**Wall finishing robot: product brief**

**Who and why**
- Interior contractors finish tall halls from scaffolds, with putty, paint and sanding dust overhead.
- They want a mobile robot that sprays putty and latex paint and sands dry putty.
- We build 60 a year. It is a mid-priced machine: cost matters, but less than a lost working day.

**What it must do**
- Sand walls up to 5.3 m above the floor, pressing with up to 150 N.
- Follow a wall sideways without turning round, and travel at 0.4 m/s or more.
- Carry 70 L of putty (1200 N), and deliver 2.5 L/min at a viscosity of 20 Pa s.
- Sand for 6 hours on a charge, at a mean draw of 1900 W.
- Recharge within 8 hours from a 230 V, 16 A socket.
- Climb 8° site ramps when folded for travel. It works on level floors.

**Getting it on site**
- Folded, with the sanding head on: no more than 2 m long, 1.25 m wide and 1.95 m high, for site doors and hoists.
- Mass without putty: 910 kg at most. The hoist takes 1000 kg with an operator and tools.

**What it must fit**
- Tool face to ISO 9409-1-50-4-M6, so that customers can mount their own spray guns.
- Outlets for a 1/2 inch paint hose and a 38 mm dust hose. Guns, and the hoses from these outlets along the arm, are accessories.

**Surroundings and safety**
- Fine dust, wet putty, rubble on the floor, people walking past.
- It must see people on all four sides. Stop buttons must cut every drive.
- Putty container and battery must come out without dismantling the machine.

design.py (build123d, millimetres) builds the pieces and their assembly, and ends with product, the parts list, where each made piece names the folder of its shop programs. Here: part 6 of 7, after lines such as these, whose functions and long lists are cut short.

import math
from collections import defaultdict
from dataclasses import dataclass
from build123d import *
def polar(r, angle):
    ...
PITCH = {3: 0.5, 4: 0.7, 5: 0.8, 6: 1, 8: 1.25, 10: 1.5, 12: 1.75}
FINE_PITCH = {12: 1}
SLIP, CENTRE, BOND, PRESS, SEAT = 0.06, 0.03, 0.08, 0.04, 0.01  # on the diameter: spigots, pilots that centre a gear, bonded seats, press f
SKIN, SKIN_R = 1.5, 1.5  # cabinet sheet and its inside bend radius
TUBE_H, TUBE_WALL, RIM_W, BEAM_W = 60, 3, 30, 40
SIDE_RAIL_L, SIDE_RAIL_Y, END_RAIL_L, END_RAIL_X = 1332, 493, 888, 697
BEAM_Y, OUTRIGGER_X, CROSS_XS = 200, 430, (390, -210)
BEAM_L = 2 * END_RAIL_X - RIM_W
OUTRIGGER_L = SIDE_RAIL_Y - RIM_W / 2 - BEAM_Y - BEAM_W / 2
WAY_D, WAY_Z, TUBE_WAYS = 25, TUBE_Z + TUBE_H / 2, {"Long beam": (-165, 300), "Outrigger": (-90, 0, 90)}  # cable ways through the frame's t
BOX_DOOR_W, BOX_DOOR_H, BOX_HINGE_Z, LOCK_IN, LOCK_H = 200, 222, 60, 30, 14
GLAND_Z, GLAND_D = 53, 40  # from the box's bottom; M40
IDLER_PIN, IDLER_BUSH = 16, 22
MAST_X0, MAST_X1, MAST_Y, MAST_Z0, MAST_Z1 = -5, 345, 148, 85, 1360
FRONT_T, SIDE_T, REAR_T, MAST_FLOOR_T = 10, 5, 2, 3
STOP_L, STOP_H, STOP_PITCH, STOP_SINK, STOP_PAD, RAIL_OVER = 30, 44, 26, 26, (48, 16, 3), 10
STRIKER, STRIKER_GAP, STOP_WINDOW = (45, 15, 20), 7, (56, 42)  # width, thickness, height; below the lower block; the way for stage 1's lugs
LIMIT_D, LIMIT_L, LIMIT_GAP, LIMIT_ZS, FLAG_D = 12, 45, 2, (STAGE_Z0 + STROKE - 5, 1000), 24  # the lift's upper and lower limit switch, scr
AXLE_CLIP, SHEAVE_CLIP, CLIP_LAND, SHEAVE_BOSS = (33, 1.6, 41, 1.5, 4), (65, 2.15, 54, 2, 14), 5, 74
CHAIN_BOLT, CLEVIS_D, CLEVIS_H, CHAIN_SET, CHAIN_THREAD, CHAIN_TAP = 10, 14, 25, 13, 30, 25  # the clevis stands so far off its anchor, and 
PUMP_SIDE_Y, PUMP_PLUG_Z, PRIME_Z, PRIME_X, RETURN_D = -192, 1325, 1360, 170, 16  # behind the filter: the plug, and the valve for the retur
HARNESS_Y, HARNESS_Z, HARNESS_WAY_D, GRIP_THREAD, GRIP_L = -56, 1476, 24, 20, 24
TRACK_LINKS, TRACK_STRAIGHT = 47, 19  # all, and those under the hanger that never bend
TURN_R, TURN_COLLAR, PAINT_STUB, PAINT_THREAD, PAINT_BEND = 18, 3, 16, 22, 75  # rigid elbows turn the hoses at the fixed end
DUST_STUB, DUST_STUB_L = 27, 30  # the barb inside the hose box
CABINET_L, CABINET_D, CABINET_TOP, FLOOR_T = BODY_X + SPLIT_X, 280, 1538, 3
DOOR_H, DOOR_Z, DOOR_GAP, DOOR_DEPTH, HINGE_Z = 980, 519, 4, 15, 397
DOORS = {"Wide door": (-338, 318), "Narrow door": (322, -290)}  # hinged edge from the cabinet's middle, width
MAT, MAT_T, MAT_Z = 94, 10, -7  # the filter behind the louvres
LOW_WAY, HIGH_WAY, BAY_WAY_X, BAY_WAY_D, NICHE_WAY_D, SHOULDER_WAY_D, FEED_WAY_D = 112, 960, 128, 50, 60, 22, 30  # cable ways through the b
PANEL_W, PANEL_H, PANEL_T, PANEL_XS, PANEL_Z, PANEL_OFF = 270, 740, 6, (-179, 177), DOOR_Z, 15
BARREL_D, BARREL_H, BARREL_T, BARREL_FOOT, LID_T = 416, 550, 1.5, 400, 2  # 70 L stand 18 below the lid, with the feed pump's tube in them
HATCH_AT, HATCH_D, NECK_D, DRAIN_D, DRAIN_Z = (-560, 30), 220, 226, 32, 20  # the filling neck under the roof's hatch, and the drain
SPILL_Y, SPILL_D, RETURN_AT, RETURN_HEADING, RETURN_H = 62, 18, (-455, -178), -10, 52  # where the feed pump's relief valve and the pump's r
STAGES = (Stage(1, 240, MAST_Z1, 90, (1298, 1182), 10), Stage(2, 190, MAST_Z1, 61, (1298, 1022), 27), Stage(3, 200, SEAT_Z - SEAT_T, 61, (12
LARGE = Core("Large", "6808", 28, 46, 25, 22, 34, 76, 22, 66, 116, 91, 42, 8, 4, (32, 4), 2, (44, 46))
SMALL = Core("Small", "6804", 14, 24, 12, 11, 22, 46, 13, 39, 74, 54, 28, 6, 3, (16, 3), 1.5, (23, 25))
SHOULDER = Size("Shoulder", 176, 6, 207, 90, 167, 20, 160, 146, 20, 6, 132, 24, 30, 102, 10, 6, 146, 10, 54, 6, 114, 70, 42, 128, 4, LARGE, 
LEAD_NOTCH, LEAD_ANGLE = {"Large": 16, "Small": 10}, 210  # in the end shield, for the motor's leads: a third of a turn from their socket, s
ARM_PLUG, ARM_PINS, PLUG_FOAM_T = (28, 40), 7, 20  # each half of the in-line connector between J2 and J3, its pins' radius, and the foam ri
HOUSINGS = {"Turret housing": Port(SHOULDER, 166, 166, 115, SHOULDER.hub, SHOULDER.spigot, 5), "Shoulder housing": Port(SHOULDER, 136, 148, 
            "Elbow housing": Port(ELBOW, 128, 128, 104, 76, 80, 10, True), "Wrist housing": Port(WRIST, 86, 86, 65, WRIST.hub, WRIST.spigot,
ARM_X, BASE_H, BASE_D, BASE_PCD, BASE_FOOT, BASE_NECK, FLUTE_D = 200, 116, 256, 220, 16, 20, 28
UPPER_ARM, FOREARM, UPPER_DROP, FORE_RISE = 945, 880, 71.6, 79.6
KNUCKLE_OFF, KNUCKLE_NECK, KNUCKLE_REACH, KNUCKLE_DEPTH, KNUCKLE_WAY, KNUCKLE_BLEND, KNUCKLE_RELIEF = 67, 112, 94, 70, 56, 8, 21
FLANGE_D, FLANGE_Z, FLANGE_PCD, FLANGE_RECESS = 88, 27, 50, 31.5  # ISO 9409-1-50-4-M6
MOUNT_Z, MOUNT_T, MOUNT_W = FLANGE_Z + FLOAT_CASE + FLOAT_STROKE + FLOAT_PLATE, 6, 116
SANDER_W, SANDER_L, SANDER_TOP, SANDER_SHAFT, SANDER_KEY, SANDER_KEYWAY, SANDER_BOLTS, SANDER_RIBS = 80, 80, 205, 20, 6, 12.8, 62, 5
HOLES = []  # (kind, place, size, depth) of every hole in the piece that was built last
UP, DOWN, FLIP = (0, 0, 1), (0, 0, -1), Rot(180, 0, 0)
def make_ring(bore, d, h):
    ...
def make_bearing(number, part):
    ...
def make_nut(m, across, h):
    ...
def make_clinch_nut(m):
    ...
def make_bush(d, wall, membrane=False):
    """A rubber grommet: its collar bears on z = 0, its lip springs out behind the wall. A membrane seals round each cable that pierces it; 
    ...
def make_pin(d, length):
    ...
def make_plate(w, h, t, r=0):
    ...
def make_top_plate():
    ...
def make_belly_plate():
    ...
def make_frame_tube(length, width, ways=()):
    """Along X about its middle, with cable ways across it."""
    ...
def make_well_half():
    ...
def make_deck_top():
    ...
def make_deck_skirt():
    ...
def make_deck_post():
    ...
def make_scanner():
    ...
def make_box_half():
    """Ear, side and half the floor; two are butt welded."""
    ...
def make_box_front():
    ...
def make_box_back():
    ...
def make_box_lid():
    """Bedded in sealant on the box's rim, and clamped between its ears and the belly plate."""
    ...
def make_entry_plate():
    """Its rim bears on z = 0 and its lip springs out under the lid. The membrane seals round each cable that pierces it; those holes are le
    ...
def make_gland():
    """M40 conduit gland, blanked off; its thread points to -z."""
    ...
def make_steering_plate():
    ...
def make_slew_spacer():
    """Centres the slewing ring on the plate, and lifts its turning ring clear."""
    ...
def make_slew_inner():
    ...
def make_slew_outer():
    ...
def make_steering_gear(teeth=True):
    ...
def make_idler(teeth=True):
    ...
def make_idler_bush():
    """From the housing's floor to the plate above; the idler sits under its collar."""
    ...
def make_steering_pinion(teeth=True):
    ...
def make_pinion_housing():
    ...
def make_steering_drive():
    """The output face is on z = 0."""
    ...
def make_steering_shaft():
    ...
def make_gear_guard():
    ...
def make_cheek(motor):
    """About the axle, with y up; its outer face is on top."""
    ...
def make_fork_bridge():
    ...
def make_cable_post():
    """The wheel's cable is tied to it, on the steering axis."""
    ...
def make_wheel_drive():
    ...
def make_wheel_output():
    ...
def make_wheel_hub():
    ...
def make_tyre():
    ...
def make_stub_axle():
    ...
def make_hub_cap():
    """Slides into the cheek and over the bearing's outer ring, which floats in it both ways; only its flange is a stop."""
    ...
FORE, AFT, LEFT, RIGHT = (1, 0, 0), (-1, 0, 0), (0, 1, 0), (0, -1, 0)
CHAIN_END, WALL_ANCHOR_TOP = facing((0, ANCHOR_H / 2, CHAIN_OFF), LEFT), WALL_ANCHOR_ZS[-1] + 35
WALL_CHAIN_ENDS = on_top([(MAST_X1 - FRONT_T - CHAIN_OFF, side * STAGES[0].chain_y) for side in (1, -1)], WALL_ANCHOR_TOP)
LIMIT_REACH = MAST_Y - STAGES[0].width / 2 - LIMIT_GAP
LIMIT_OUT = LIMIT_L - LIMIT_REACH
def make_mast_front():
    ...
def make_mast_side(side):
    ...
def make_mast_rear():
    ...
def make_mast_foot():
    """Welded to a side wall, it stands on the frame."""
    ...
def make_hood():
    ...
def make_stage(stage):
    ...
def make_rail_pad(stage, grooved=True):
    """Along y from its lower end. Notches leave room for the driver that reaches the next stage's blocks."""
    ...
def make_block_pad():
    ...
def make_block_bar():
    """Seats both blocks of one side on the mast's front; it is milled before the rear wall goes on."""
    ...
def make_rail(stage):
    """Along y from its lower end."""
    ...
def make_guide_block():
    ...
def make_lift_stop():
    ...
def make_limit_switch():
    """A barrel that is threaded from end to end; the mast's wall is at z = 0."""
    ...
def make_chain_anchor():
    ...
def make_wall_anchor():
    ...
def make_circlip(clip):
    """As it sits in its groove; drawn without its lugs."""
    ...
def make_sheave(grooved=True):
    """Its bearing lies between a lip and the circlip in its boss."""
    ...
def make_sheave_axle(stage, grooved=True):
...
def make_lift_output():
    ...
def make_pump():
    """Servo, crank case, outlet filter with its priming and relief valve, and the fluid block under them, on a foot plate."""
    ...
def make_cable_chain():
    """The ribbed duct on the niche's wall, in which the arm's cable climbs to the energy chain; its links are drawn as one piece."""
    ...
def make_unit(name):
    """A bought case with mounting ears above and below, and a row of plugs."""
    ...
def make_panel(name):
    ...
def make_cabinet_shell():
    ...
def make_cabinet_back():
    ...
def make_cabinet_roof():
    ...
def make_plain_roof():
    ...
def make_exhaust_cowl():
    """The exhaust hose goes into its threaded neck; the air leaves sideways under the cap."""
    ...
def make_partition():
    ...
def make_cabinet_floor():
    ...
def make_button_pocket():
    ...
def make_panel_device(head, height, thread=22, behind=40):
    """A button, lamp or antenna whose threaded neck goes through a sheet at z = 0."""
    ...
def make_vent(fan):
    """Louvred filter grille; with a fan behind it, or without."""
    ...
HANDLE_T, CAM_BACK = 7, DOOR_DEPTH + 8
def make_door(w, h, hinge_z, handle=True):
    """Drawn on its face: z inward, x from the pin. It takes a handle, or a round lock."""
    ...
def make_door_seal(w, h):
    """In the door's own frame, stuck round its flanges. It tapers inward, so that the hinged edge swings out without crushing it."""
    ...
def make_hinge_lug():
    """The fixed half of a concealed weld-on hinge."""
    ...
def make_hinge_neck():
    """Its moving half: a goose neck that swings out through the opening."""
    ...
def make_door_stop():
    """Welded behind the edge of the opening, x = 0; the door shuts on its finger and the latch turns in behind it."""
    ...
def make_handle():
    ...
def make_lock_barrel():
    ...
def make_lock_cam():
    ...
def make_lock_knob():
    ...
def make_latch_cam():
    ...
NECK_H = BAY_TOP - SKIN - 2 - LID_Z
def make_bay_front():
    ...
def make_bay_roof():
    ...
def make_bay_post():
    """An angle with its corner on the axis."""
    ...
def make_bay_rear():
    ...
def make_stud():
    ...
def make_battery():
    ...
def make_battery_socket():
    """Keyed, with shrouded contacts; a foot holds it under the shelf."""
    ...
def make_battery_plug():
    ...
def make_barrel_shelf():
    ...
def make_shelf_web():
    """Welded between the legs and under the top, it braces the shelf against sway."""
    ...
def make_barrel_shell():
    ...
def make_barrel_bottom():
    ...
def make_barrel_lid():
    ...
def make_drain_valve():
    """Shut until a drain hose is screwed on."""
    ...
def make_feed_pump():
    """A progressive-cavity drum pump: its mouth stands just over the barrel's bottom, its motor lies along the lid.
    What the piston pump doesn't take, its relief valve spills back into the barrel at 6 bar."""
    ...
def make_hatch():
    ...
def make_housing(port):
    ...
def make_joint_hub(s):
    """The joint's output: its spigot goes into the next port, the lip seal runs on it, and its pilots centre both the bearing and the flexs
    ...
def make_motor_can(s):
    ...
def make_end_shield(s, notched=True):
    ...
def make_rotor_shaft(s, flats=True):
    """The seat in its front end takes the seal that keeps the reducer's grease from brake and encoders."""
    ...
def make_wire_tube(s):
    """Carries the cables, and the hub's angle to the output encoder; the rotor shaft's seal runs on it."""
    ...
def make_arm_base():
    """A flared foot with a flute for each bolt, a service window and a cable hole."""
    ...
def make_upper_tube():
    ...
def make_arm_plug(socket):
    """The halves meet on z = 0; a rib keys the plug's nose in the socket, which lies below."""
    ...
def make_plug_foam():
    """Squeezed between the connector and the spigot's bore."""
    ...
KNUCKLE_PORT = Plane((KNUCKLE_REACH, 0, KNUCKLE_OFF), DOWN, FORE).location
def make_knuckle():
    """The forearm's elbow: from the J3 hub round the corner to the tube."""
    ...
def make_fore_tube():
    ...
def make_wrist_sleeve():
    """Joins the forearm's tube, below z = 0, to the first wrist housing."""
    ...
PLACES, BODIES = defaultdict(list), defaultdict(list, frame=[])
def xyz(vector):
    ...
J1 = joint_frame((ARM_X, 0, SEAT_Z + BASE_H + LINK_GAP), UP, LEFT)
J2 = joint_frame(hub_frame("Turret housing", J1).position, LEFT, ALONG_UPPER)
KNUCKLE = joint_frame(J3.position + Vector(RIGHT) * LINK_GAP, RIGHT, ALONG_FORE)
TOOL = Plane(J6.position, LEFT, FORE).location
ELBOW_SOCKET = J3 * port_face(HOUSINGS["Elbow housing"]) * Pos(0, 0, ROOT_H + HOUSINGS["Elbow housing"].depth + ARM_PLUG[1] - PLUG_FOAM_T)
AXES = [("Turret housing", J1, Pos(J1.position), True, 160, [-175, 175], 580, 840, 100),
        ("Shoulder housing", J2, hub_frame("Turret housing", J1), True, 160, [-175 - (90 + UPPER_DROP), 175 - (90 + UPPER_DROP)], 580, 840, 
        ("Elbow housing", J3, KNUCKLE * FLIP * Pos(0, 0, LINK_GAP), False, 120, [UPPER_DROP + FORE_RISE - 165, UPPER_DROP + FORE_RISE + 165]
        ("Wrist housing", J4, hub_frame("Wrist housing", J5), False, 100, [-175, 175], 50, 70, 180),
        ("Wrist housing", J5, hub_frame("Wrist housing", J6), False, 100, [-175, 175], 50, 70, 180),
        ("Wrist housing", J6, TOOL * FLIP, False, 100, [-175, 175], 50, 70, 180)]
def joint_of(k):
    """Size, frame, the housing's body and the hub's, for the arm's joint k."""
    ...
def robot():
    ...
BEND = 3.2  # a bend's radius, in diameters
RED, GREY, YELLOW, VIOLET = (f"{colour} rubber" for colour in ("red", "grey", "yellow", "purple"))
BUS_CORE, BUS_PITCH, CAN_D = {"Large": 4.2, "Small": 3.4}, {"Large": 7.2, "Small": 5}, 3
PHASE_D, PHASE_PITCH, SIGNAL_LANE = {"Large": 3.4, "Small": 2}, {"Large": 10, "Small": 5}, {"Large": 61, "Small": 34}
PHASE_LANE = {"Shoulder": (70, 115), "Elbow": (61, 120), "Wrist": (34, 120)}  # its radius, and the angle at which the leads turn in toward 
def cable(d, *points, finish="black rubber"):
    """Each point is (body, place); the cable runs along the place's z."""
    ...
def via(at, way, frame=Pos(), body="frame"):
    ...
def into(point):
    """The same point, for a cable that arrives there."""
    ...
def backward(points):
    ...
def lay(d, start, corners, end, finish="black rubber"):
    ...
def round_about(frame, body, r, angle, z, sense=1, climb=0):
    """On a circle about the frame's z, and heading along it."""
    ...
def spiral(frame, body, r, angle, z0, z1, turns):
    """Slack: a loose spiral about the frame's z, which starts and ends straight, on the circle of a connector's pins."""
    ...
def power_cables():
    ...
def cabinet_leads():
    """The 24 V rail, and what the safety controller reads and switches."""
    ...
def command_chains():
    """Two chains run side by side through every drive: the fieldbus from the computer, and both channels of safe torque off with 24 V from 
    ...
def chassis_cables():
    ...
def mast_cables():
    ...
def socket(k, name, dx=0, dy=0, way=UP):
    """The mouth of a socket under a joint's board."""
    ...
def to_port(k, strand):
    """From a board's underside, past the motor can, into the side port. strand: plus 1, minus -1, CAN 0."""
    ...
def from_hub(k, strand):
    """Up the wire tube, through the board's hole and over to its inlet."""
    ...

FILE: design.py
def arm_cables():
    large, small = BUS_CORE.values()
    for strand, finish in ((1, RED), (-1, "black rubber"), (0, VIOLET)):
        way = lambda d, *points: cable(d if strand else CAN_D, *points, finish=finish)
        way(large, via((3 * strand, 3 - 4 * abs(strand), HARNESS_Z + 38 - J1.position.Z), UP, J1, "stage 3"), *from_hub(0, strand))  # the arm's cable, out of its sheath
        way(large, *to_port(0, strand), *from_hub(1, strand))
        pin = 90 - 120 * strand  # slack lies coiled in both tubes, and behind the elbow's socket
        way(large, *to_port(1, strand), *backward(spiral(ELBOW_SOCKET, "upper arm", 36, pin, ARM_PLUG[1], 560, 3)))
        way(large, *spiral(ELBOW_SOCKET * FLIP, "upper arm", 22, -pin, ARM_PLUG[1], 112, 1)[:-1], *backward(to_port(2, strand)))
        way(small, *backward(from_hub(2, strand)), via((50, -4 * strand, KNUCKLE_OFF), FORE, KNUCKLE, "forearm"), *spiral(KNUCKLE * KNUCKLE_PORT, "forearm", 26, -120 * strand, 120, 500, 2), *backward(to_port(3, strand)))
        for k in (3, 4):
            way(small, *backward(from_hub(k, strand)), *backward(to_port(k + 1, strand)))
        way(small, *backward(from_hub(5, strand)), via((-2 * strand, 0, FLANGE_Z), UP, TOOL, "flange"))
    cable(9, via((0, FLANGE_D / 2 - 1, FLANGE_Z + 5), LEFT, TOOL, "flange"), via((-8, 105, MOUNT_Z - 34), (-0.3, 1, 0.9), TOOL, "head"), via((-23, SANDER_TOP - 45, MOUNT_Z + 1), LEFT, TOOL, "head"))
    for k in range(len(AXES)):
        s, frame, body, _ = joint_of(k)
        c, d = s.core, PHASE_D[s.core.name]
        lane, (phase_r, turn_in), up = SIGNAL_LANE[c.name], PHASE_LANE[s.name], Pos(0, 0, s.brake_z)
        at = lambda r, angle, z, sense: round_about(frame * up, body, r, angle, z, sense)
        for phase in (-1, 0, 1):  # from the winding's end, through the notch in the end shield, and round the brake
            r, end = phase_r + (phase + 1) * (d + 0.2), into(socket(k, "motor", phase * PHASE_PITCH[c.name]))
            start = via(((s.stator - d) / 2 - 0.5, phase * (d + 0.2), s.shield_z - 3), UP, frame * Rot(0, 0, LEAD_ANGLE), body)
            low = ((frame * up).inverse() * end[1]).position.Z - BEND * d
            lay(d, start, [at(r, angle, z, -1)[1].position for angle, z in ((180, (phase + 3) * d), (145, 3 * d), (turn_in - 3 * phase, low))], end, RED)
        cable(2, via((*polar(c.brake / 2, 320), 5), polar(1, 320), frame * up, body), at(lane - 2, 290, 5, -1), at(lane - 2, 255, 5, -1), socket(k, "brake"), finish=GREY)
        cable(2, via((*polar(c.brake / 2, 200), c.brake_h + 1), polar(1, 200), frame * up, body), at(lane + 3, 222, c.brake_h - 1, 1), at(lane + 2, 245, c.brake_h - 3, 1), socket(k, "encoders"), finish=GREY)


def harness():
    for wire in (power_cables, cabinet_leads, command_chains, chassis_cables, mast_cables, arm_cables):
        wire()


# ================================================================ materials and finishes
S235, DC01, C45, INOX, ALU, CAST = "mild steel S235", "steel DC01", "steel C45", "stainless steel 304", "aluminium 6061-T6", "aluminium A356"
ORANGE, BLACK, OILED = "#f2520f paint", "#1c1c1e paint", "blackened steel"


def made(material, finish):
    return {"folder": None, "material": material, "finish": finish}


def bought(name, finish, grams, **more):
    return {"bought": name, "finish": finish, "grams": grams, **more}


def thread(male, d, pitch, start, end, place=Pos()):
    return {"male": male, "d": d, "pitch": pitch, "from": xyz((place * Pos(0, 0, start)).position), "to": xyz((place * Pos(0, 0, end)).position)}


PIECES = {
    "Top plate": made(S235, BLACK),
    "Belly plate": made(S235, BLACK),
    "Long beam": made(S235, BLACK),
    "Cross beam": made(S235, BLACK),
    "Outrigger": made(S235, BLACK),
    "Side rail": made(S235, BLACK),
    "End rail": made(S235, BLACK),
    "Deck post": made(S235, BLACK),
    "Well half": made(DC01, BLACK),
    "Deck top": made(DC01, ORANGE),
    "Deck skirt": made(DC01, ORANGE),
    "Scanner": bought("safety laser scanner 270 degrees, two channels, 24 V 4 W", "dark grey plastic", 300),
    "Box half": made(DC01, BLACK),
    "Box front": made(DC01, BLACK),
    "Box back": made(DC01, BLACK),
    "Box door": made(DC01, BLACK),
    "Box door seal": bought("self-adhesive hollow wedge door seal 4.7 x 8, 0.9 m", "black rubber", 24, material="rubber EPDM"),
    "Box lid": made(DC01, BLACK),
    "Entry plate": bought("membrane cable entry plate IP65 for a 170 x 70 cut-out", "black rubber", 20, material="rubber EPDM"),
    "Gland": bought("conduit gland M40x1.5 with blanking plug", "black plastic", 70, material="PA6", threads=[thread(True, GLAND_D, 1.5, 0, -12)]),
    "Gland nut": bought("lock nut M40x1.5", "black plastic", 8, material="PA6", threads=[thread(False, GLAND_D, 1.5, 7, 0)]),
    "Steering plate": made(ALU, BLACK),
    "Slewing ring spacer": made(ALU, "aluminium"),
    "Slewing ring inner": bought("sealed crossed-roller slewing bearing RU148X, 90 x 210 x 25", "steel", 1900),
    "Slewing ring outer": bought("sealed crossed-roller slewing bearing RU148X, 90 x 210 x 25", "steel", 3000),
    "Steering gear": made(C45, OILED),
    "Idler": made(C45, OILED),
    "Steering pinion": made(C45, OILED),
    "Idler bush": made("phosphor bronze", "bronze"),
    "Idler pin": {"bought": "ISO2338 16x70"},
    "Pinion housing": made(ALU, BLACK),
    "Steering drive": bought("servo gear motor 48 V 400 W, 40:1 planetary, absolute encoder", BLACK, 2300),
    "Steering shaft": bought("servo gear motor 48 V 400 W, 40:1 planetary, absolute encoder", "steel", 100),
    "Washer 18": bought("thick washer DIN 7349 for M5", "zinc steel", 4),
    "Gear guard": made(INOX, "stainless steel"),
    "Fork bridge": made(S235, BLACK),
    "Cable post": made(S235, BLACK),
    "Motor cheek": made(S235, BLACK),
    "Cap cheek": made(S235, BLACK),
    "Wheel hub": made(ALU, BLACK),
    "Tyre": made("rubber NR", "#28282b rubber"),
    "Wheel drive": bought("servo wheel drive 48 V 750 W, 40:1 planetary, brake, encoder", BLACK, 5200),
    "Wheel drive output": bought("servo wheel drive 48 V 750 W, 40:1 planetary, brake, encoder", "steel", 700),
    "Stub axle": made(C45, OILED),
    "Hub cap": made(ALU, "aluminium"),
    "Bearing 6205 inner": bought("ball bearing 6205-2RS, 25 x 52 x 15", "steel", 50),
    "Bearing 6205 outer": bought("ball bearing 6205-2RS, 25 x 52 x 15", "steel", 80),
    "Bearing 6804 inner": bought("ball bearing 6804-2RS, 20 x 32 x 7", "steel", 7),
    "Bearing 6804 outer": bought("ball bearing 6804-2RS, 20 x 32 x 7", "steel", 11),
    "Bearing 6808 inner": bought("ball bearing 6808-2RS, 40 x 52 x 7", "steel", 12),
    "Bearing 6808 outer": bought("ball bearing 6808-2RS, 40 x 52 x 7", "steel", 21),
    "Bearing 6007": bought("ball bearing 6007-2RS, 35 x 62 x 14", "steel", 155),
    "Circlip 35": bought("circlip DIN 471, 35 x 1.5", OILED, 4, material="spring steel", flexible=True),
    "Circlip 62": bought("circlip DIN 472, 62 x 2", OILED, 11, material="spring steel", flexible=True),
    "Mast front": made(S235, BLACK),
    "Mast left side": made(S235, BLACK),
    "Mast right side": made(S235, BLACK),
    "Mast rear": made(S235, BLACK),
    "Mast floor": made(S235, BLACK),
    "Mast foot": made(S235, BLACK),
    "Hood": made(S235, BLACK),
    "Rack carrier": made(S235, BLACK),
    "Arm seat": made(S235, BLACK),
    "Seat gusset": made(S235, BLACK),
    "Hose box": made(S235, BLACK),
    "Dust spigot": made(S235, BLACK),
    "Loop trough": made(DC01, BLACK),
    "Trough floor": made(S235, BLACK),
    "Hose hanger": made(S235, BLACK),
    "Hose clamp": made("PA12", "black plastic"),
    "Chain post": made(S235, BLACK),
    "Chain guard": made(DC01, ORANGE),
    "Energy chain end": bought("energy chain 100 x 38 inside, R100, 47 links of 55.5, with dividers and end brackets", "black plastic", 100, material="PA6-GF30"),
    "Energy chain run": bought("energy chain 100 x 38 inside, R100, 47 links of 55.5, with dividers and end brackets", "black plastic", 3300, material="PA6-GF30"),
    "Dust elbow": bought("hose elbow 90 degrees with 27 mm nipples", "black plastic", 30, material="PA6"),
    "Paint elbow": bought("swept elbow 90 degrees with swaged ends for 1/2 inch hose, 25 MPa", "stainless steel", 110, material=INOX),
    "Stage 1": made("structural steel S355", BLACK),
    "Stage 2": made("structural steel S355", BLACK),
    "Stage 3": made("structural steel S355", BLACK),
    "Short rail pad": made(S235, BLACK),
    "Long rail pad": made(S235, BLACK),
    "Block pad": made(S235, BLACK),
    "Block bar": made(S235, BLACK),
    "Sheave axle 1": made(C45, OILED),
    "Sheave axle 2": made(C45, OILED),
    "Sheave": made(C45, OILED),
    "Chain anchor": {**made(S235, OILED), "threads": [thread(False, CHAIN_BOLT, PITCH[CHAIN_BOLT], 0, -CHAIN_TAP, CHAIN_END)]},
    "Wall anchor": {**made(S235, OILED), "threads": [thread(False, CHAIN_BOLT, PITCH[CHAIN_BOLT], 0, -CHAIN_TAP, end) for end in WALL_CHAIN_ENDS]},
    "Rack": made(C45, OILED),
    "Short rail": bought("profile rail HGR25 x 1020", "steel", 3270),
    "Long rail": bought("profile rail HGR25 x 1180", "steel", 3790),
    "Guide block": bought("linear ball guide block HGH25CA with wipers", "steel", 510),
    "Lift stop": made(S235, OILED),
    "Stop pad": made("rubber NBR", "black rubber"),
    "Striker": made(S235, BLACK),
    "Limit switch": bought("inductive proximity switch M12 x 45, 4 mm, 24 V, with plug", "nickel", 30, threads=[thread(True, LIMIT_D, FINE_PITCH[LIMIT_D], LIMIT_OUT, -LIMIT_REACH)]),
    "Weld nut M10": bought("hexagon weld nut DIN 929 M10", "steel", 10, material=S235, threads=[thread(False, 10, 1.5, 8, 0)]),
    "Cable bush 25": bought("cable grommet for a 25 mm hole", "black rubber", 5, material="rubber EPDM"),
    "Cable bush 22": bought("cable grommet for a 22 mm hole", "black rubber", 1, material="rubber EPDM"),
    "Cable bush 30": bought("cable grommet for a 30 mm hole", "black rubber", 1, material="rubber EPDM"),
    "Cable bush 50": bought("membrane grommet IP66 for a 50 mm hole", "black rubber", 4, material="rubber EPDM"),
    "Floor bush": bought("membrane grommet IP66 for a 50 mm hole in 3 mm plate", "black rubber", 4, material="rubber EPDM"),
    "Cable bush 60": bought("cable grommet for a 60 mm hole", "black rubber", 3, material="rubber EPDM"),
    "Cord grip": bought("cable gland M20x1.5 with strain relief, 6 to 12 mm", "black plastic", 12, material="PA6", threads=[thread(True, GRIP_THREAD, 1.5, 0, -9)]),
    "Cord grip nut": bought("lock nut M20x1.5", "black plastic", 2, material="PA6", threads=[thread(False, GRIP_THREAD, 1.5, 6, 0)]),
    "Chain bolt": bought("anchor bolt M10 with clevis and pin for leaf chain LH0822", OILED, 45, threads=[thread(True, CHAIN_BOLT, 1.5, 0, -CHAIN_THREAD)]),
    "Bearing 3206 inner": bought("double-row ball bearing 3206-2RS, 30 x 62 x 23.8", "steel", 115),
    "Bearing 3206 outer": bought("double-row ball bearing 3206-2RS, 30 x 62 x 23.8", "steel", 175),
    "Earth lug": bought("ring terminal M5 with toothed washer, for protective earth", "brass", 1),
    "Mains inlet": bought("round mains inlet 22 mm, 250 V 16 A with earth and cap", "black plastic", 30, threads=[thread(True, 22, 1, 0, -40)]),
    "Filter fan mat": bought("filter fan 125 mm, 24 V 4 W", "white foam", 3, material="foam"),
    "Exit filter mat": bought("louvred exit filter 125 mm", "white foam", 3, material="foam"),
    "Paint coupling": bought("self-sealing bulkhead coupling M22x1.5 for the spray gun's 1/2 inch hose, 25 MPa", "blackened steel", 130, threads=[thread(True, PAINT_THREAD, 1.5, 0, -20)]),
    "Coupling nut": bought("bulkhead nut M22x1.5", "zinc steel", 14, threads=[thread(False, PAINT_THREAD, 1.5, 7, 0)]),
    "Lift plate": made(ALU, BLACK),
    "Lift pillow": made(ALU, BLACK),
    "Lift spacer": made(S235, "steel"),
    "Lift pinion": made("alloy steel 42CrMo4", OILED),
    "Lift key": bought("parallel key DIN 6885 A 8 x 7 x 70", "steel", 30),
    "Lift drive": bought("servo gear motor 48 V 750 W, 100:1 angle planetary, brake, absolute encoder", BLACK, 9500),
    "Lift drive output": bought("servo gear motor 48 V 750 W, 100:1 angle planetary, brake, absolute encoder", "steel", 400),
    "Pump": bought("airless piston pump 48 V 1500 W, 20 MPa, 3 L/min, with filter, pressure sensor, and a priming and relief valve with return port", BLACK, 11000),
    "Cable chain": bought("ribbed cable duct 70 x 70, of chain links", "black plastic", 1100, material="PA6"),
    "Cabinet shell": made(DC01, ORANGE),
    "Cabinet back": made(DC01, ORANGE),
    "Cabinet roof": made(DC01, ORANGE),
    "Plain roof": made(DC01, ORANGE),
    "Cabinet floor": made(DC01, ORANGE),
    "Partition": made(DC01, ORANGE),
    "Button pocket": made(DC01, ORANGE),
    "Wide door": made(DC01, ORANGE),
    "Narrow door": made(DC01, ORANGE),
    "Wide door seal": bought("self-adhesive hollow wedge door seal 4.7 x 8, 2.7 m", "black rubber", 72, material="rubber EPDM"),
    "Narrow door seal": bought("self-adhesive hollow wedge door seal 4.7 x 8, 2.6 m", "black rubber", 70, material="rubber EPDM"),
    "Bay front": made(DC01, ORANGE),
    "Bay roof": made(DC01, ORANGE),
    "Bay rear": made(DC01, ORANGE),
    "Bay post": made(S235, ORANGE),
    "Door stop": made(S235, ORANGE),
    "Hinge lug": bought("concealed weld-on goose-neck hinge", "steel", 22, material=S235),
    "Hinge neck": bought("concealed weld-on goose-neck hinge", "steel", 85, material=S235),
    "Handle": bought("flush cabinet handle for quarter-turn latch", "#2a2a2c plastic", 35),
    "Lock barrel": bought("barrel of a quarter-turn lock, 22 mm", "chrome", 110, threads=[thread(True, 22, 1, 0, -CAM_BACK)]),
    "Lock cam": bought("cam and spindle of a quarter-turn lock", "zinc steel", 55),
    "Lock knob": bought("knob of a quarter-turn lock", "chrome", 55),
    "Latch cam": bought("quarter-turn latch cam with spindle", "blackened steel", 70),
    "Power panel": made("aluminium 5052-H32", "aluminium"),
    "Control panel": made("aluminium 5052-H32", "aluminium"),
    "Arm panel": made("aluminium 5052-H32", "aluminium"),
    "Extractor panel": made("aluminium 5052-H32", "aluminium"),
    "Isolator": bought("battery isolator 60 V 250 A", "red plastic", 450),
    "Main fuse": bought("fuse block 80 V with return bar: 200 A drives, 50 A charger, 15 A converter", "white plastic", 300),
    "Contactor": bought("safety contactor 48 V 250 A with precharge, coil 24 V", "grey plastic", 550),
    "Converter": bought("DC converter 48 V to 24 V 480 W", "grey plastic", 1100),
    "Servo drive": bought("servo drive 48 V 60 A, logic 24 V, with brake output, limit inputs, fieldbus and safe torque off", "dark grey plastic", 1100),
    "Bus bar": bought("distribution terminal block 250 A with a fuse for each way", "grey plastic", 500),
    "Terminal block": bought("fused terminal block 24 V 10 A", "grey plastic", 80),
    "Tilt sensor": bought("safety tilt sensor, two channels, 24 V", "dark grey plastic", 120),
    "Computer": bought("fanless industrial computer 24 V 60 W with tilt sensor", "dark grey plastic", 2800),
    "Safety controller": bought("two-channel safety controller 24 V", "yellow plastic", 600),
    "Router": bought("wireless router 24 V 6 W", "dark grey plastic", 400),
    "Arm controller": bought("arm motion controller 48 V 60 A, logic 24 V, with brake chopper, fieldbus and safe torque off", "grey plastic", 5200),
    "Charger": bought("battery charger 230 V to 58 V 40 A with mains fuse", "grey plastic", 4200),
    "Extractor": bought("dust extractor 48 V 1000 W with fan, two filters, bin and exhaust spigot", "grey plastic", 14000),
    "Exhaust cowl": bought("exhaust cowl with bulkhead neck M40x1.5", "black plastic", 50, material="PA6", threads=[thread(True, GLAND_D, 1.5, 0, -30)]),
    "Twin drive": bought("two-axis servo drive 48 V 2 x 45 A, logic 24 V, with brake outputs, fieldbus and safe torque off", "dark grey plastic", 900),
    "Filter fan": bought("filter fan 125 mm, 24 V 4 W", "white plastic", 260, material="ABS"),
    "Exit filter": bought("louvred exit filter 125 mm", "white plastic", 110, material="ABS"),
    "Stop button": bought("emergency stop button 22 mm, two channels, 24 V", "red plastic", 50, threads=[thread(True, 22, 1, 0, -40)]),
    "Key switch": bought("key switch 22 mm, 24 V", "chrome", 45, threads=[thread(True, 22, 1, 0, -40)]),
    "Beacon": bought("LED beacon 24 V 2 W", "white plastic", 60, threads=[thread(True, 16, 1, 0, -20)]),
    "Antenna": bought("puck antenna", "black plastic", 120, threads=[thread(True, 16, 1, 0, -20)]),
    "Panel nut M22": bought("ring nut M22x1", "black plastic", 3, threads=[thread(False, 22, 1, 5, 0)]),
    "Panel nut M16": bought("ring nut M16x1", "black plastic", 3, threads=[thread(False, 16, 1, 5, 0)]),
    "Panel nut M12": bought("lock nut M12x1", "nickel", 4, threads=[thread(False, LIMIT_D, FINE_PITCH[LIMIT_D], 4, 0)]),
    "Clinch nut M3": {"bought": "CLINCH M3"},
    "Clinch nut M5": {"bought": "CLINCH M5"},
    "Clinch nut M6": {"bought": "CLINCH M6"},
    "Nut M10": {"bought": "ISO4032 M10"},
    "Panel standoff": {"bought": "STANDOFF M5x15"},
    "Battery": bought("lithium iron phosphate battery 51.2 V 280 Ah with management board, fuse, protection, thermistors and 70 mm2 leads on shrouded terminals", "dark grey paint", 105000),
    "Battery socket": bought("keyed two-pole battery connector 350 A for 70 mm2, with mounting foot and pull handle", "grey plastic", 380, material="PC"),
    "Battery plug": bought("keyed two-pole battery connector 350 A for 70 mm2, with mounting foot and pull handle", "grey plastic", 380, material="PC"),
    "Stud": bought("collar stud M6 for a keyhole slot in 3 mm plate", OILED, 14, threads=[thread(True, 6, 1, 0, -8)]),
    "Barrel shelf": made(DC01, BLACK),
    "Shelf web": made(DC01, BLACK),
    "Barrel shell": made(INOX, "stainless steel"),
    "Barrel bottom": made(INOX, "stainless steel"),
    "Barrel lid": made(INOX, "stainless steel"),
    "Barrel neck": made(INOX, "stainless steel"),
    "Drain valve": bought("self-closing weld-on drain valve DN25", "stainless steel", 220, material=INOX),
    "Return elbow": bought("weld-in elbow DN12 with quick coupling for the return hose", "stainless steel", 110, material=INOX),
    "Feed pump": bought("progressive-cavity drum pump 48 V 250 W with driver, run input, pressure switch and 6 bar relief valve, 4 L/min, wetted parts stainless", "stainless steel", 6900),
    "Hatch": made("PA12", "black plastic"),
    "Turret housing": made(CAST, ORANGE),
    "Shoulder housing": made(CAST, ORANGE),
    "Elbow housing": made(CAST, ORANGE),
    "Wrist housing": made(CAST, ORANGE),
    "Arm base": made(CAST, ORANGE),
    "Knuckle": made(CAST, ORANGE),
    "Upper arm tube": made(ALU, ORANGE),
    "Arm socket": bought("keyed in-line connector with latch, 2 x 60 A and 2 signal poles", "black plastic", 30, material="PA6"),
    "Arm plug": bought("keyed in-line connector with latch, 2 x 60 A and 2 signal poles", "black plastic", 35, material="PA6"),
    "Plug foam": made("foam", "black foam"),
    "Forearm tube": made(ALU, ORANGE),
    "Wrist sleeve": made(ALU, ORANGE),
    "Shoulder motor can": made(ALU, "aluminium"),
    "Shoulder end shield": made(ALU, "aluminium"),
    "Shoulder hub": made(ALU, "aluminium"),
    "Shoulder rotor shaft": made(C45, "steel"),
    "Shoulder wire tube": made(INOX, "polished stainless steel"),
    "Shoulder cap": made("PA12", ORANGE),
    "Shoulder gasket": made("foam", "#e04c0e foam"),
    "Shoulder stator": bought("frameless motor 114 mm, 48 V 1200 W 4.8 N m", "copper", 1350),
    "Shoulder magnet ring": bought("frameless motor 114 mm, 48 V 1200 W 4.8 N m", "steel", 420),
    "Shoulder circular spline": bought("strain wave reducer size 40, 160:1, long high-torque cup", "steel", 1300),
    "Shoulder flexspline": bought("strain wave reducer size 40, 160:1, long high-torque cup", "steel", 330),
    "Shoulder wave generator": bought("strain wave reducer size 40, 160:1, long high-torque cup", "steel", 350),
    "Shoulder outer race": bought("crossed roller bearing 106 x 160 x 24, tilting moment 850 N m", "steel", 1150),
    "Shoulder inner race": bought("crossed roller bearing 106 x 160 x 24, tilting moment 850 N m", "steel", 880),
    "Shoulder lip seal": bought("lip seal for size 40", "black rubber", 30, material="rubber NBR"),
    "Elbow motor can": made(ALU, "aluminium"),
    "Elbow end shield": made(ALU, "aluminium"),
    "Elbow hub": made(ALU, "aluminium"),
    "Elbow rotor shaft": made(C45, "steel"),
    "Elbow wire tube": made(INOX, "polished stainless steel"),
    "Elbow cap": made("PA12", ORANGE),
    "Elbow gasket": made("foam", "#e04c0e foam"),
    "Elbow stator": bought("frameless motor 85 mm, 48 V 600 W 2.9 N m", "copper", 680),
    "Elbow magnet ring": bought("frameless motor 85 mm, 48 V 600 W 2.9 N m", "steel", 170),
    "Elbow circular spline": bought("strain wave reducer size 32, 120:1, long high-torque cup", "steel", 900),
    "Elbow flexspline": bought("strain wave reducer size 32, 120:1, long high-torque cup", "steel", 190),
    "Elbow wave generator": bought("strain wave reducer size 32, 120:1, long high-torque cup", "steel", 180),
    "Elbow outer race": bought("crossed roller bearing 86 x 142 x 20, tilting moment 580 N m", "steel", 880),
    "Elbow inner race": bought("crossed roller bearing 86 x 142 x 20, tilting moment 580 N m", "steel", 600),
    "Elbow lip seal": bought("lip seal for size 32", "black rubber", 25, material="rubber NBR"),
    "Wrist motor can": made(ALU, "aluminium"),
    "Wrist end shield": made(ALU, "aluminium"),
    "Wrist hub": made(ALU, "aluminium"),
    "Wrist rotor shaft": made(C45, "steel"),
    "Wrist wire tube": made(INOX, "polished stainless steel"),
    "Wrist cap": made("PA12", ORANGE),
    "Wrist gasket": made("foam", "#e04c0e foam"),
    "Wrist stator": bought("frameless motor 50 mm, 48 V 200 W 0.63 N m", "copper", 130),
    "Wrist magnet ring": bought("frameless motor 50 mm, 48 V 200 W 0.63 N m", "steel", 30),
    "Wrist circular spline": bought("strain wave reducer size 20, 100:1", "steel", 220),
    "Wrist flexspline": bought("strain wave reducer size 20, 100:1", "steel", 35),
    "Wrist wave generator": bought("strain wave reducer size 20, 100:1", "steel", 50),
    "Wrist outer race": bought("crossed roller bearing for reducer size 20", "steel", 230),
    "Wrist inner race": bought("crossed roller bearing for reducer size 20", "steel", 190),
    "Wrist lip seal": bought("lip seal for size 20", "black rubber", 6, material="rubber NBR"),
    "Large brake": bought("power-off brake 48 V 10 W 8 N m, with steel counter plate and splined hub", "blackened steel", 440),
    "Large brake disc": bought("power-off brake 48 V 10 W 8 N m, with steel counter plate and splined hub", "steel", 25),
    "Large brake hub": bought("power-off brake 48 V 10 W 8 N m, with steel counter plate and splined hub", "steel", 22),
    "Large shaft seal": bought("radial shaft seal 25 x 32 x 4", "black rubber", 2, material="rubber NBR"),
    "Large motor encoder ring": bought("magnetic encoder ring 40 x 56", "steel", 36),
    "Large output encoder ring": bought("two-track encoder 76 mm, 3.3 V; its absolute ring runs in a ball bearing", "steel", 30),
    "Large encoder head": bought("two-track encoder 76 mm, 3.3 V; its absolute ring runs in a ball bearing", "black plastic", 45),
    "Large standoff": bought("hexagon standoff M4 x 42, male and female", "brass", 13, threads=[thread(True, LARGE.bolt, PITCH[LARGE.bolt], 0, -2 * LARGE.bolt)]),
    "Large top standoff": bought("hexagon standoff M4 x 8, male and female", "brass", 3, threads=[thread(True, LARGE.bolt, PITCH[LARGE.bolt], 0, -2 * LARGE.bolt)]),
    "Large joint board": made("FR4", "green plastic"),
    "Heat bridge": made(ALU, "aluminium"),
    "Thermal pad": bought("self-adhesive insulating gap pad 32 x 20 x 2.5, 3 W/m K", "grey rubber", 4, material="silicone"),
    "Dowel 6x30": bought("hardened dowel pin ISO 8734, 6 m6 x 30", "steel", 6.6),
    "Dowel 8x30": bought("hardened dowel pin ISO 8734, 8 m6 x 30", "steel", 11.7),
    "Spring pin 8x12": bought("slotted spring pin ISO 13337, 8 x 12", OILED, 1.5, material="spring steel"),
    "Small brake": bought("power-off brake 48 V 5 W 1 N m, with steel counter plate and splined hub", "blackened steel", 95),
    "Small brake disc": bought("power-off brake 48 V 5 W 1 N m, with steel counter plate and splined hub", "steel", 8),
    "Small brake hub": bought("power-off brake 48 V 5 W 1 N m, with steel counter plate and splined hub", "steel", 9),

    "Small shaft seal": bought("radial shaft seal 12 x 16 x 3", "black rubber", 0.5, material="rubber NBR"),
    "Small motor encoder ring": bought("magnetic encoder ring 20 x 30.5", "steel", 12),
    "Small output encoder ring": bought("two-track encoder 46 mm, 3.3 V; its absolute ring runs in a ball bearing", "steel", 12),
    "Small encoder head": bought("two-track encoder 46 mm, 3.3 V; its absolute ring runs in a ball bearing", "black plastic", 15),
    "Small standoff": bought("hexagon standoff M3 x 28, male and female", "brass", 6, threads=[thread(True, SMALL.bolt, PITCH[SMALL.bolt], 0, -2 * SMALL.bolt)]),
    "Small top standoff": bought("hexagon standoff M3 x 6, male and female", "brass", 1.5, threads=[thread(True, SMALL.bolt, PITCH[SMALL.bolt], 0, -2 * SMALL.bolt)]),
    "Small joint board": made("FR4", "green plastic"),
    "Tool flange": made(ALU, BLACK),
    "Float case": bought("force-controlled contact flange actuator 48 V, 20 mm, 250 N, with load cell and driver", BLACK, 950),
    "Float ram": bought("force-controlled contact flange actuator 48 V, 20 mm, 250 N, with load cell and driver", BLACK, 400),
    "Sander mount": made(ALU, BLACK),
    "Sander drive": bought("servo gear motor 48 V 1000 W with its driver, 4:1 bevel, sealed spindle bearings", BLACK, 3600),
    "Sander spindle": bought("servo gear motor 48 V 1000 W with its driver, 4:1 bevel, sealed spindle bearings", "steel", 250),
    "Shroud": made("aluminium 5052-H32", "polished aluminium"),
    "Shroud spigot": made(ALU, "aluminium"),
    "Brush ring": bought("strip brush ring 428 mm", "black plastic", 420, material="PA6"),
    "Pad hub": made(ALU, "aluminium"),
    "Pad carrier": made(ALU, BLACK),
    "Foam pad": made("foam", "black foam"),
    "Abrasive disc": bought("self-adhesive mesh abrasive disc 370 mm, P180", "#2b2b2b plastic", 45),
    "Link screw M4x12": {"bought": "ISO10642 M4x12", "finish": ORANGE},
    "Link screw M4x16": {"bought": "ISO10642 M4x16", "finish": ORANGE},
    "Link screw M5x16": {"bought": "ISO10642 M5x16", "finish": ORANGE},
    "Link screw M6x16": {"bought": "ISO10642 M6x16", "finish": ORANGE},
    "Link screw M6x30": {"bought": "ISO10642 M6x30", "finish": ORANGE},
    "Link screw M6x35": {"bought": "ISO10642 M6x35", "finish": ORANGE},
    "Screw M3x8": {"bought": "ISO4762 M3x8", "finish": OILED},
    "Screw M3x20": {"bought": "ISO4762 M3x20", "finish": OILED},
    "Screw M3x30": {"bought": "ISO4762 M3x30", "finish": OILED},
    "Screw M3x40": {"bought": "ISO4762 M3x40", "finish": OILED},
    "Screw M4x6": {"bought": "ISO4762 M4x6", "finish": OILED},
    "Screw M4x8": {"bought": "ISO4762 M4x8", "finish": OILED},
    "Screw M4x10": {"bought": "ISO4762 M4x10", "finish": OILED},
    "Screw M4x12": {"bought": "ISO4762 M4x12", "finish": OILED},
    "Screw M4x20": {"bought": "ISO4762 M4x20", "finish": OILED},
    "Screw M4x40": {"bought": "ISO4762 M4x40", "finish": OILED},
    "Screw M5x8": {"bought": "ISO4762 M5x8", "finish": OILED},
    "Screw M5x10": {"bought": "ISO4762 M5x10", "finish": OILED},
    "Screw M5x12": {"bought": "ISO4762 M5x12", "finish": OILED},
    "Screw M5x16": {"bought": "ISO4762 M5x16", "finish": OILED},
    "Screw M5x30": {"bought": "ISO4762 M5x30", "finish": OILED},
    "Screw M5x40": {"bought": "ISO4762 M5x40", "finish": OILED},
    "Screw M5x50": {"bought": "ISO4762 M5x50", "finish": OILED},
    "Screw M5x55": {"bought": "ISO4762 M5x55", "finish": OILED},
    "Screw M6x10": {"bought": "ISO4762 M6x10", "finish": OILED},
    "Screw M6x12": {"bought": "ISO4762 M6x12", "finish": OILED},
    "Screw M6x16": {"bought": "ISO4762 M6x16", "finish": OILED},
    "Screw M6x20": {"bought": "ISO4762 M6x20", "finish": OILED},
    "Screw M6x25": {"bought": "ISO4762 M6x25", "finish": OILED},
    "Screw M6x30": {"bought": "ISO4762 M6x30", "finish": OILED},
    "Screw M6x40": {"bought": "ISO4762 M6x40", "finish": OILED},
    "Screw M6x65": {"bought": "ISO4762 M6x65", "finish": OILED},
    "Screw M6x75": {"bought": "ISO4762 M6x75", "finish": OILED},
    "Screw M8x12": {"bought": "ISO4762 M8x12", "finish": OILED},
    "Screw M8x20": {"bought": "ISO4762 M8x20", "finish": OILED},
    "Screw M8x25": {"bought": "ISO4762 M8x25", "finish": OILED},
    "Screw M8x30": {"bought": "ISO4762 M8x30", "finish": OILED},
    "Screw M8x50": {"bought": "ISO4762 M8x50", "finish": OILED},
    "Screw M10x25": {"bought": "ISO4762 M10x25", "finish": OILED},
    "Screw M10x30": {"bought": "ISO4762 M10x30", "finish": OILED},
    "Screw M12x25": {"bought": "ISO4762 M12x25", "finish": OILED},
    "Sunk screw M4x12": {"bought": "ISO10642 M4x12", "finish": OILED},
    "Sunk screw M4x50": {"bought": "ISO10642 M4x50", "finish": OILED},
    "Sunk screw M5x12": {"bought": "ISO10642 M5x12", "finish": OILED},
    "Sunk screw M5x45": {"bought": "ISO10642 M5x45", "finish": OILED},
    "Sunk screw M6x12": {"bought": "ISO10642 M6x12", "finish": OILED},
    "Sunk screw M6x20": {"bought": "ISO10642 M6x20", "finish": OILED},
}
for piece_name, entry in PIECES.items():
    if "folder" in entry:
        entry["folder"] = piece_name.lower().replace(" ", "_")


def copies(name, shape):
    """All copies of the piece just built; a bought one is given its tapped holes."""
    entry = PIECES[name]
    taps = [{"male": False, "d": m, "pitch": PITCH[m], "from": xyz(place.position), "to": xyz((place * Pos(0, 0, -depth)).position)} for kind, place, m, depth in HOLES if kind == "tap"]
    if taps and "bought" in entry:
        entry["threads"] = entry.get("threads", []) + taps
    HOLES.clear()
    return [place * shape for place in PLACES[name]]


def close_fits():
    """The reducers' seats are H7 on h7. Housing and can are bolted up and reamed for their dowels in line; a floating reamer then opens the housing's holes to their own size. The reducer is not cut."""
    fit = lambda z, d, size: {"features": [{"at": [0, 0, z], "d": d, "size": size}]}
    fits, together = {}, []
    for housing, port in HOUSINGS.items():
        s = port.size
        can = f"{s.name} motor can"
        fits[housing], fits[can] = fit(s.gear_z, s.bore, "H7"), fit(s.can_z + s.flange_t / 2, s.bore - CENTRE, "h7")
        if s.hub_dowel:
            together.append([housing, can])
    return {**fits, "together": together}


def at_wall(x, z, swing=0):
    """Joint values that hold the pad upright and facing forward, with J4 at x and, on the lowered lift, at z."""
    ahead, up = (x - ARM_X) / math.cos(math.radians(swing)), z - J2.position.Z
    far, slope = math.hypot(ahead, up), math.degrees(math.atan2(up, ahead))
    corner = lambda near, other: math.degrees(math.acos((near ** 2 + far ** 2 - other ** 2) / (2 * near * far)))
    upper, fore = slope - corner(UPPER_ARM, FOREARM) + UPPER_DROP, slope + corner(FOREARM, UPPER_ARM) - FORE_RISE
    return {"J1": swing, "J2": round(-upper, 1), "J3": round(upper - fore, 1), "J4": round(-fore, 1), "J5": -swing}


if __name__ == "__main__":
    order = robot()
    harness()
    assembly = Compound(children=[
        *copies("Top plate", make_top_plate()),  # Top plate
        *copies("Belly plate", make_belly_plate()),  # Belly plate
        *copies("Long beam", make_frame_tube(BEAM_L, BEAM_W, TUBE_WAYS["Long beam"])),  # Long beam
        *copies("Cross beam", make_frame_tube(2 * BEAM_Y - BEAM_W, BEAM_W)),  # Cross beam
        *copies("Outrigger", make_frame_tube(OUTRIGGER_L, BEAM_W, TUBE_WAYS["Outrigger"])),  # Outrigger
        *copies("Side rail", make_frame_tube(SIDE_RAIL_L, RIM_W)),  # Side rail
        *copies("End rail", make_frame_tube(END_RAIL_L, RIM_W)),  # End rail
        *copies("Deck post", make_deck_post()),  # Deck post
        *copies("Well half", make_well_half()),  # Well half
        *copies("Deck top", make_deck_top()),  # Deck top
        *copies("Deck skirt", make_deck_skirt()),  # Deck skirt
        *copies("Scanner", make_scanner()),  # Scanner
        *copies("Box half", make_box_half()),  # Box half
        *copies("Box front", make_box_front()),  # Box front
        *copies("Box back", make_box_back()),  # Box back
        *copies("Box door", make_door(BOX_DOOR_W, BOX_DOOR_H, BOX_HINGE_Z, handle=False)),  # Box door
        *copies("Box door seal", make_door_seal(BOX_DOOR_W, BOX_DOOR_H)),  # Box door seal
        *copies("Box lid", make_box_lid()),  # Box lid
        *copies("Entry plate", make_entry_plate()),  # Entry plate
        *copies("Gland", make_gland()),  # Gland
        *copies("Gland nut", make_nut(GLAND_D, 48, 7)),  # Gland nut
        *copies("Steering plate", make_steering_plate()),  # Steering plate
        *copies("Slewing ring spacer", make_slew_spacer()),  # Slewing ring spacer
        *copies("Slewing ring inner", make_slew_inner()),  # Slewing ring inner
        *copies("Slewing ring outer", make_slew_outer()),  # Slewing ring outer
        *copies("Steering gear", make_steering_gear()),  # Steering gear
        *copies("Idler", make_idler()),  # Idler
        *copies("Steering pinion", make_steering_pinion()),  # Steering pinion
        *copies("Idler bush", make_idler_bush()),  # Idler bush
        *copies("Idler pin", make_pin(IDLER_PIN, 70)),  # Idler pin
        *copies("Pinion housing", make_pinion_housing()),  # Pinion housing
        *copies("Steering drive", make_steering_drive()),  # Steering drive
        *copies("Steering shaft", make_steering_shaft()),  # Steering shaft
        *copies("Washer 18", make_ring(5.3, 18, 2)),  # Washer 18
        *copies("Gear guard", make_gear_guard()),  # Gear guard
        *copies("Fork bridge", make_fork_bridge()),  # Fork bridge
        *copies("Cable post", make_cable_post()),  # Cable post
        *copies("Motor cheek", make_cheek(True)),  # Motor cheek
        *copies("Cap cheek", make_cheek(False)),  # Cap cheek
        *copies("Wheel hub", make_wheel_hub()),  # Wheel hub
        *copies("Tyre", make_tyre()),  # Tyre
        *copies("Wheel drive", make_wheel_drive()),  # Wheel drive
        *copies("Wheel drive output", make_wheel_output()),  # Wheel drive output
        *copies("Stub axle", make_stub_axle()),  # Stub axle
        *copies("Hub cap", make_hub_cap()),  # Hub cap
        *copies("Bearing 6205 inner", make_bearing("6205", "inner")),  # Bearing 6205 inner
        *copies("Bearing 6205 outer", make_bearing("6205", "outer")),  # Bearing 6205 outer
        *copies("Bearing 6804 inner", make_bearing("6804", "inner")),  # Bearing 6804 inner
        *copies("Bearing 6804 outer", make_bearing("6804", "outer")),  # Bearing 6804 outer
        *copies("Bearing 6808 inner", make_bearing("6808", "inner")),  # Bearing 6808 inner
        *copies("Bearing 6808 outer", make_bearing("6808", "outer")),  # Bearing 6808 outer
        *copies("Bearing 6007", make_bearing("6007", "whole")),  # Bearing 6007
        *copies("Circlip 35", make_circlip(AXLE_CLIP)),  # Circlip 35
        *copies("Circlip 62", make_circlip(SHEAVE_CLIP)),  # Circlip 62
        *copies("Mast front", make_mast_front()),  # Mast front
        *copies("Mast left side", make_mast_side(1)),  # Mast left side
        *copies("Mast right side", make_mast_side(-1)),  # Mast right side
        *copies("Mast rear", make_mast_rear()),  # Mast rear
        *copies("Mast floor", make_plate(MAST_X1 - MAST_X0, 2 * MAST_Y, MAST_FLOOR_T)),  # Mast floor
        *copies("Mast foot", make_mast_foot()),  # Mast foot
        *copies("Hood", make_hood()),  # Hood
        *copies("Rack carrier", make_rack_carrier()),  # Rack carrier
        *copies("Arm seat", make_arm_seat()),  # Arm seat
        *copies("Seat gusset", make_seat_gusset()),  # Seat gusset
        *copies("Hose box", make_hose_box()),  # Hose box
        *copies("Dust spigot", make_dust_spigot(barb=True)),  # Dust spigot
        *copies("Loop trough", make_loop_trough()),  # Loop trough
        *copies("Trough floor", make_trough_floor()),  # Trough floor
        *copies("Hose hanger", make_hose_hanger()),  # Hose hanger
        *copies("Hose clamp", make_hose_clamp()),  # Hose clamp
        *copies("Chain post", make_chain_post()),  # Chain post
        *copies("Chain guard", make_chain_guard()),  # Chain guard
        *copies("Energy chain end", make_energy_chain()),  # Energy chain end
        *copies("Energy chain run", make_energy_chain(TRACK_STRAIGHT)),  # Energy chain run
        *copies("Dust elbow", make_clamped_elbow("dust", DUST_STUB)),  # Dust elbow
        *copies("Paint elbow", make_clamped_elbow("paint", PAINT_STUB)),  # Paint elbow
        *copies("Stage 1", make_stage(STAGES[0])),  # Stage 1
        *copies("Stage 2", make_stage(STAGES[1])),  # Stage 2
        *copies("Stage 3", make_stage(STAGES[2])),  # Stage 3
        *copies("Short rail pad", make_rail_pad(STAGES[0])),  # Short rail pad
        *copies("Long rail pad", make_rail_pad(STAGES[1])),  # Long rail pad
        *copies("Block pad", make_block_pad()),  # Block pad
        *copies("Block bar", make_block_bar()),  # Block bar
        *copies("Sheave axle 1", make_sheave_axle(STAGES[0])),  # Sheave axle 1
        *copies("Sheave axle 2", make_sheave_axle(STAGES[1])),  # Sheave axle 2
        *copies("Sheave", make_sheave()),  # Sheave
        *copies("Chain anchor", make_chain_anchor()),  # Chain anchor
        *copies("Wall anchor", make_wall_anchor()),  # Wall anchor
        *copies("Rack", make_rack()),  # Rack
        *copies("Short rail", make_rail(STAGES[0])),  # Short rail
        *copies("Long rail", make_rail(STAGES[1])),  # Long rail
        *copies("Guide block", make_guide_block()),  # Guide block
        *copies("Lift stop", make_lift_stop()),  # Lift stop
        *copies("Stop pad", make_plate(*STOP_PAD)),  # Stop pad
        *copies("Striker", make_plate(*STRIKER)),  # Striker
        *copies("Limit switch", make_limit_switch()),  # Limit switch
        *copies("Weld nut M10", make_nut(10, 17, 8)),  # Weld nut M10
        *copies("Cable bush 25", make_bush(WAY_D, BEAM_W)),  # Cable bush 25
        *copies("Cable bush 22", make_bush(SHOULDER_WAY_D, SKIN)),  # Cable bush 22
        *copies("Cable bush 30", make_bush(FEED_WAY_D, SKIN)),  # Cable bush 30
        *copies("Cable bush 50", make_bush(BAY_WAY_D, SKIN, membrane=True)),  # Cable bush 50
        *copies("Floor bush", make_bush(BAY_WAY_D, FLOOR_T, membrane=True)),  # Floor bush
        *copies("Cable bush 60", make_bush(NICHE_WAY_D, SKIN)),  # Cable bush 60
        *copies("Cord grip", make_cord_grip()),  # Cord grip
        *copies("Cord grip nut", make_nut(GRIP_THREAD, 26, 6)),  # Cord grip nut
        *copies("Chain bolt", make_panel_device(CLEVIS_D, CLEVIS_H, CHAIN_BOLT, CHAIN_THREAD)),  # Chain bolt
        *copies("Bearing 3206 inner", make_bearing("3206", "inner")),  # Bearing 3206 inner
        *copies("Bearing 3206 outer", make_bearing("3206", "outer")),  # Bearing 3206 outer
        *copies("Earth lug", make_ring(5.3, 11, 2)),  # Earth lug
        *copies("Mains inlet", make_panel_device(28, 14)),  # Mains inlet
        *copies("Filter fan mat", make_plate(MAT, MAT, MAT_T)),  # Filter fan mat
        *copies("Exit filter mat", make_plate(MAT, MAT, MAT_T)),  # Exit filter mat
        *copies("Paint coupling", make_panel_device(27, 14, PAINT_THREAD, 20)),  # Paint coupling
        *copies("Coupling nut", make_nut(PAINT_THREAD, 27, 7)),  # Coupling nut
        *copies("Lift plate", make_lift_plate()),  # Lift plate
        *copies("Lift pillow", make_lift_pillow()),  # Lift pillow
        *copies("Lift spacer", make_lift_spacer()),  # Lift spacer
        *copies("Lift pinion", make_lift_pinion()),  # Lift pinion
        *copies("Lift key", make_lift_key()),  # Lift key
        *copies("Lift drive", make_lift_drive()),  # Lift drive
        *copies("Lift drive output", make_lift_output()),  # Lift drive output
        *copies("Pump", make_pump()),  # Pump
        *copies("Cable chain", make_cable_chain()),  # Cable chain
        *copies("Cabinet shell", make_cabinet_shell()),  # Cabinet shell
        *copies("Cabinet back", make_cabinet_back()),  # Cabinet back
        *copies("Cabinet roof", make_cabinet_roof()),  # Cabinet roof
        *copies("Plain roof", make_plain_roof()),  # Plain roof
        *copies("Cabinet floor", make_cabinet_floor()),  # Cabinet floor
        *copies("Partition", make_partition()),  # Partition
        *copies("Button pocket", make_button_pocket()),  # Button pocket
        *copies("Wide door", make_door(DOORS["Wide door"][1], DOOR_H, HINGE_Z)),  # Wide door
        *copies("Narrow door", make_door(-DOORS["Narrow door"][1], DOOR_H, HINGE_Z)),  # Narrow door
        *copies("Wide door seal", make_door_seal(DOORS["Wide door"][1], DOOR_H)),  # Wide door seal
        *copies("Narrow door seal", make_door_seal(-DOORS["Narrow door"][1], DOOR_H)),  # Narrow door seal
        *copies("Bay front", make_bay_front()),  # Bay front
        *copies("Bay roof", make_bay_roof()),  # Bay roof
        *copies("Bay rear", make_bay_rear()),  # Bay rear
        *copies("Bay post", make_bay_post()),  # Bay post
        *copies("Door stop", make_door_stop()),  # Door stop
        *copies("Hinge lug", make_hinge_lug()),  # Hinge lug
        *copies("Hinge neck", make_hinge_neck()),  # Hinge neck
        *copies("Handle", make_handle()),  # Handle
        *copies("Lock barrel", make_lock_barrel()),  # Lock barrel
        *copies("Lock cam", make_lock_cam()),  # Lock cam
        *copies("Lock knob", make_lock_knob()),  # Lock knob
        *copies("Latch cam", make_latch_cam()),  # Latch cam
        *copies("Power panel", make_panel("Power panel")),  # Power panel
        *copies("Control panel", make_panel("Control panel")),  # Control panel
        *copies("Arm panel", make_panel("Arm panel")),  # Arm panel
        *copies("Extractor panel", make_panel("Extractor panel")),  # Extractor panel
        *copies("Isolator", make_unit("Isolator")),  # Isolator
        *copies("Main fuse", make_unit("Main fuse")),  # Main fuse
        *copies("Contactor", make_unit("Contactor")),  # Contactor
        *copies("Converter", make_unit("Converter")),  # Converter
        *copies("Servo drive", make_unit("Servo drive")),  # Servo drive
        *copies("Bus bar", make_unit("Bus bar")),  # Bus bar
        *copies("Terminal block", make_unit("Terminal block")),  # Terminal block
        *copies("Tilt sensor", make_unit("Tilt sensor")),  # Tilt sensor
        *copies("Computer", make_unit("Computer")),  # Computer
        *copies("Safety controller", make_unit("Safety controller")),  # Safety controller
        *copies("Router", make_unit("Router")),  # Router
        *copies("Arm controller", make_unit("Arm controller")),  # Arm controller
        *copies("Charger", make_unit("Charger")),  # Charger
        *copies("Extractor", make_unit("Extractor")),  # Extractor
        *copies("Exhaust cowl", make_exhaust_cowl()),  # Exhaust cowl
        *copies("Twin drive", make_unit("Twin drive")),  # Twin drive
        *copies("Filter fan", make_vent(True)),  # Filter fan
        *copies("Exit filter", make_vent(False)),  # Exit filter
        *copies("Stop button", make_panel_device(32, 18)),  # Stop button
        *copies("Key switch", make_panel_device(26, 6)),  # Key switch
        *copies("Beacon", make_panel_device(44, 26, 16, 20)),  # Beacon
        *copies("Antenna", make_panel_device(76, 14, 16, 20)),  # Antenna
        *copies("Panel nut M22", make_ring(22, 29, 5)),  # Panel nut M22
        *copies("Panel nut M16", make_ring(16, 23, 5)),  # Panel nut M16
        *copies("Panel nut M12", make_nut(LIMIT_D, 17, 4)),  # Panel nut M12
        *copies("Clinch nut M3", make_clinch_nut(3)),  # Clinch nut M3
        *copies("Clinch nut M5", make_clinch_nut(5)),  # Clinch nut M5
        *copies("Clinch nut M6", make_clinch_nut(6)),  # Clinch nut M6
        *copies("Nut M10", make_nut(10, 16, 8.4)),  # Nut M10
        *copies("Panel standoff", make_ring(5, 7.1, PANEL_OFF)),  # Panel standoff
        *copies("Battery", make_battery()),  # Battery
        *copies("Battery socket", make_battery_socket()),  # Battery socket
        *copies("Battery plug", make_battery_plug()),  # Battery plug
        *copies("Stud", make_stud()),  # Stud
        *copies("Barrel shelf", make_barrel_shelf()),  # Barrel shelf
        *copies("Shelf web", make_shelf_web()),  # Shelf web
        *copies("Barrel shell", make_barrel_shell()),  # Barrel shell
        *copies("Barrel bottom", make_barrel_bottom()),  # Barrel bottom
        *copies("Barrel lid", make_barrel_lid()),  # Barrel lid
        *copies("Barrel neck", make_ring(NECK_D, NECK_D + 2 * BARREL_T, NECK_H)),  # Barrel neck
        *copies("Drain valve", make_drain_valve()),  # Drain valve
        *copies("Return elbow", make_hose_elbow(RETURN_D, RETURN_D, -20, RETURN_H)),  # Return elbow
        *copies("Feed pump", make_feed_pump()),  # Feed pump
        *copies("Hatch", make_hatch()),  # Hatch
        *copies("Turret housing", make_housing(HOUSINGS["Turret housing"])),  # Turret housing
        *copies("Shoulder housing", make_housing(HOUSINGS["Shoulder housing"])),  # Shoulder housing
        *copies("Elbow housing", make_housing(HOUSINGS["Elbow housing"])),  # Elbow housing
        *copies("Wrist housing", make_housing(HOUSINGS["Wrist housing"])),  # Wrist housing
        *copies("Arm base", make_arm_base()),  # Arm base
        *copies("Knuckle", make_knuckle()),  # Knuckle
        *copies("Upper arm tube", make_upper_tube()),  # Upper arm tube
        *copies("Arm socket", make_arm_plug(True)),  # Arm socket
        *copies("Arm plug", make_arm_plug(False)),  # Arm plug
        *copies("Plug foam", make_plug_foam()),  # Plug foam
        *copies("Forearm tube", make_fore_tube()),  # Forearm tube
        *copies("Wrist sleeve", make_wrist_sleeve()),  # Wrist sleeve
        *copies("Shoulder motor can", make_motor_can(SHOULDER)),  # Shoulder motor can
        *copies("Shoulder end shield", make_end_shield(SHOULDER)),  # Shoulder end shield
        *copies("Shoulder hub", make_joint_hub(SHOULDER)),  # Shoulder hub
        *copies("Shoulder rotor shaft", make_rotor_shaft(SHOULDER)),  # Shoulder rotor shaft
        *copies("Shoulder wire tube", make_wire_tube(SHOULDER)),  # Shoulder wire tube
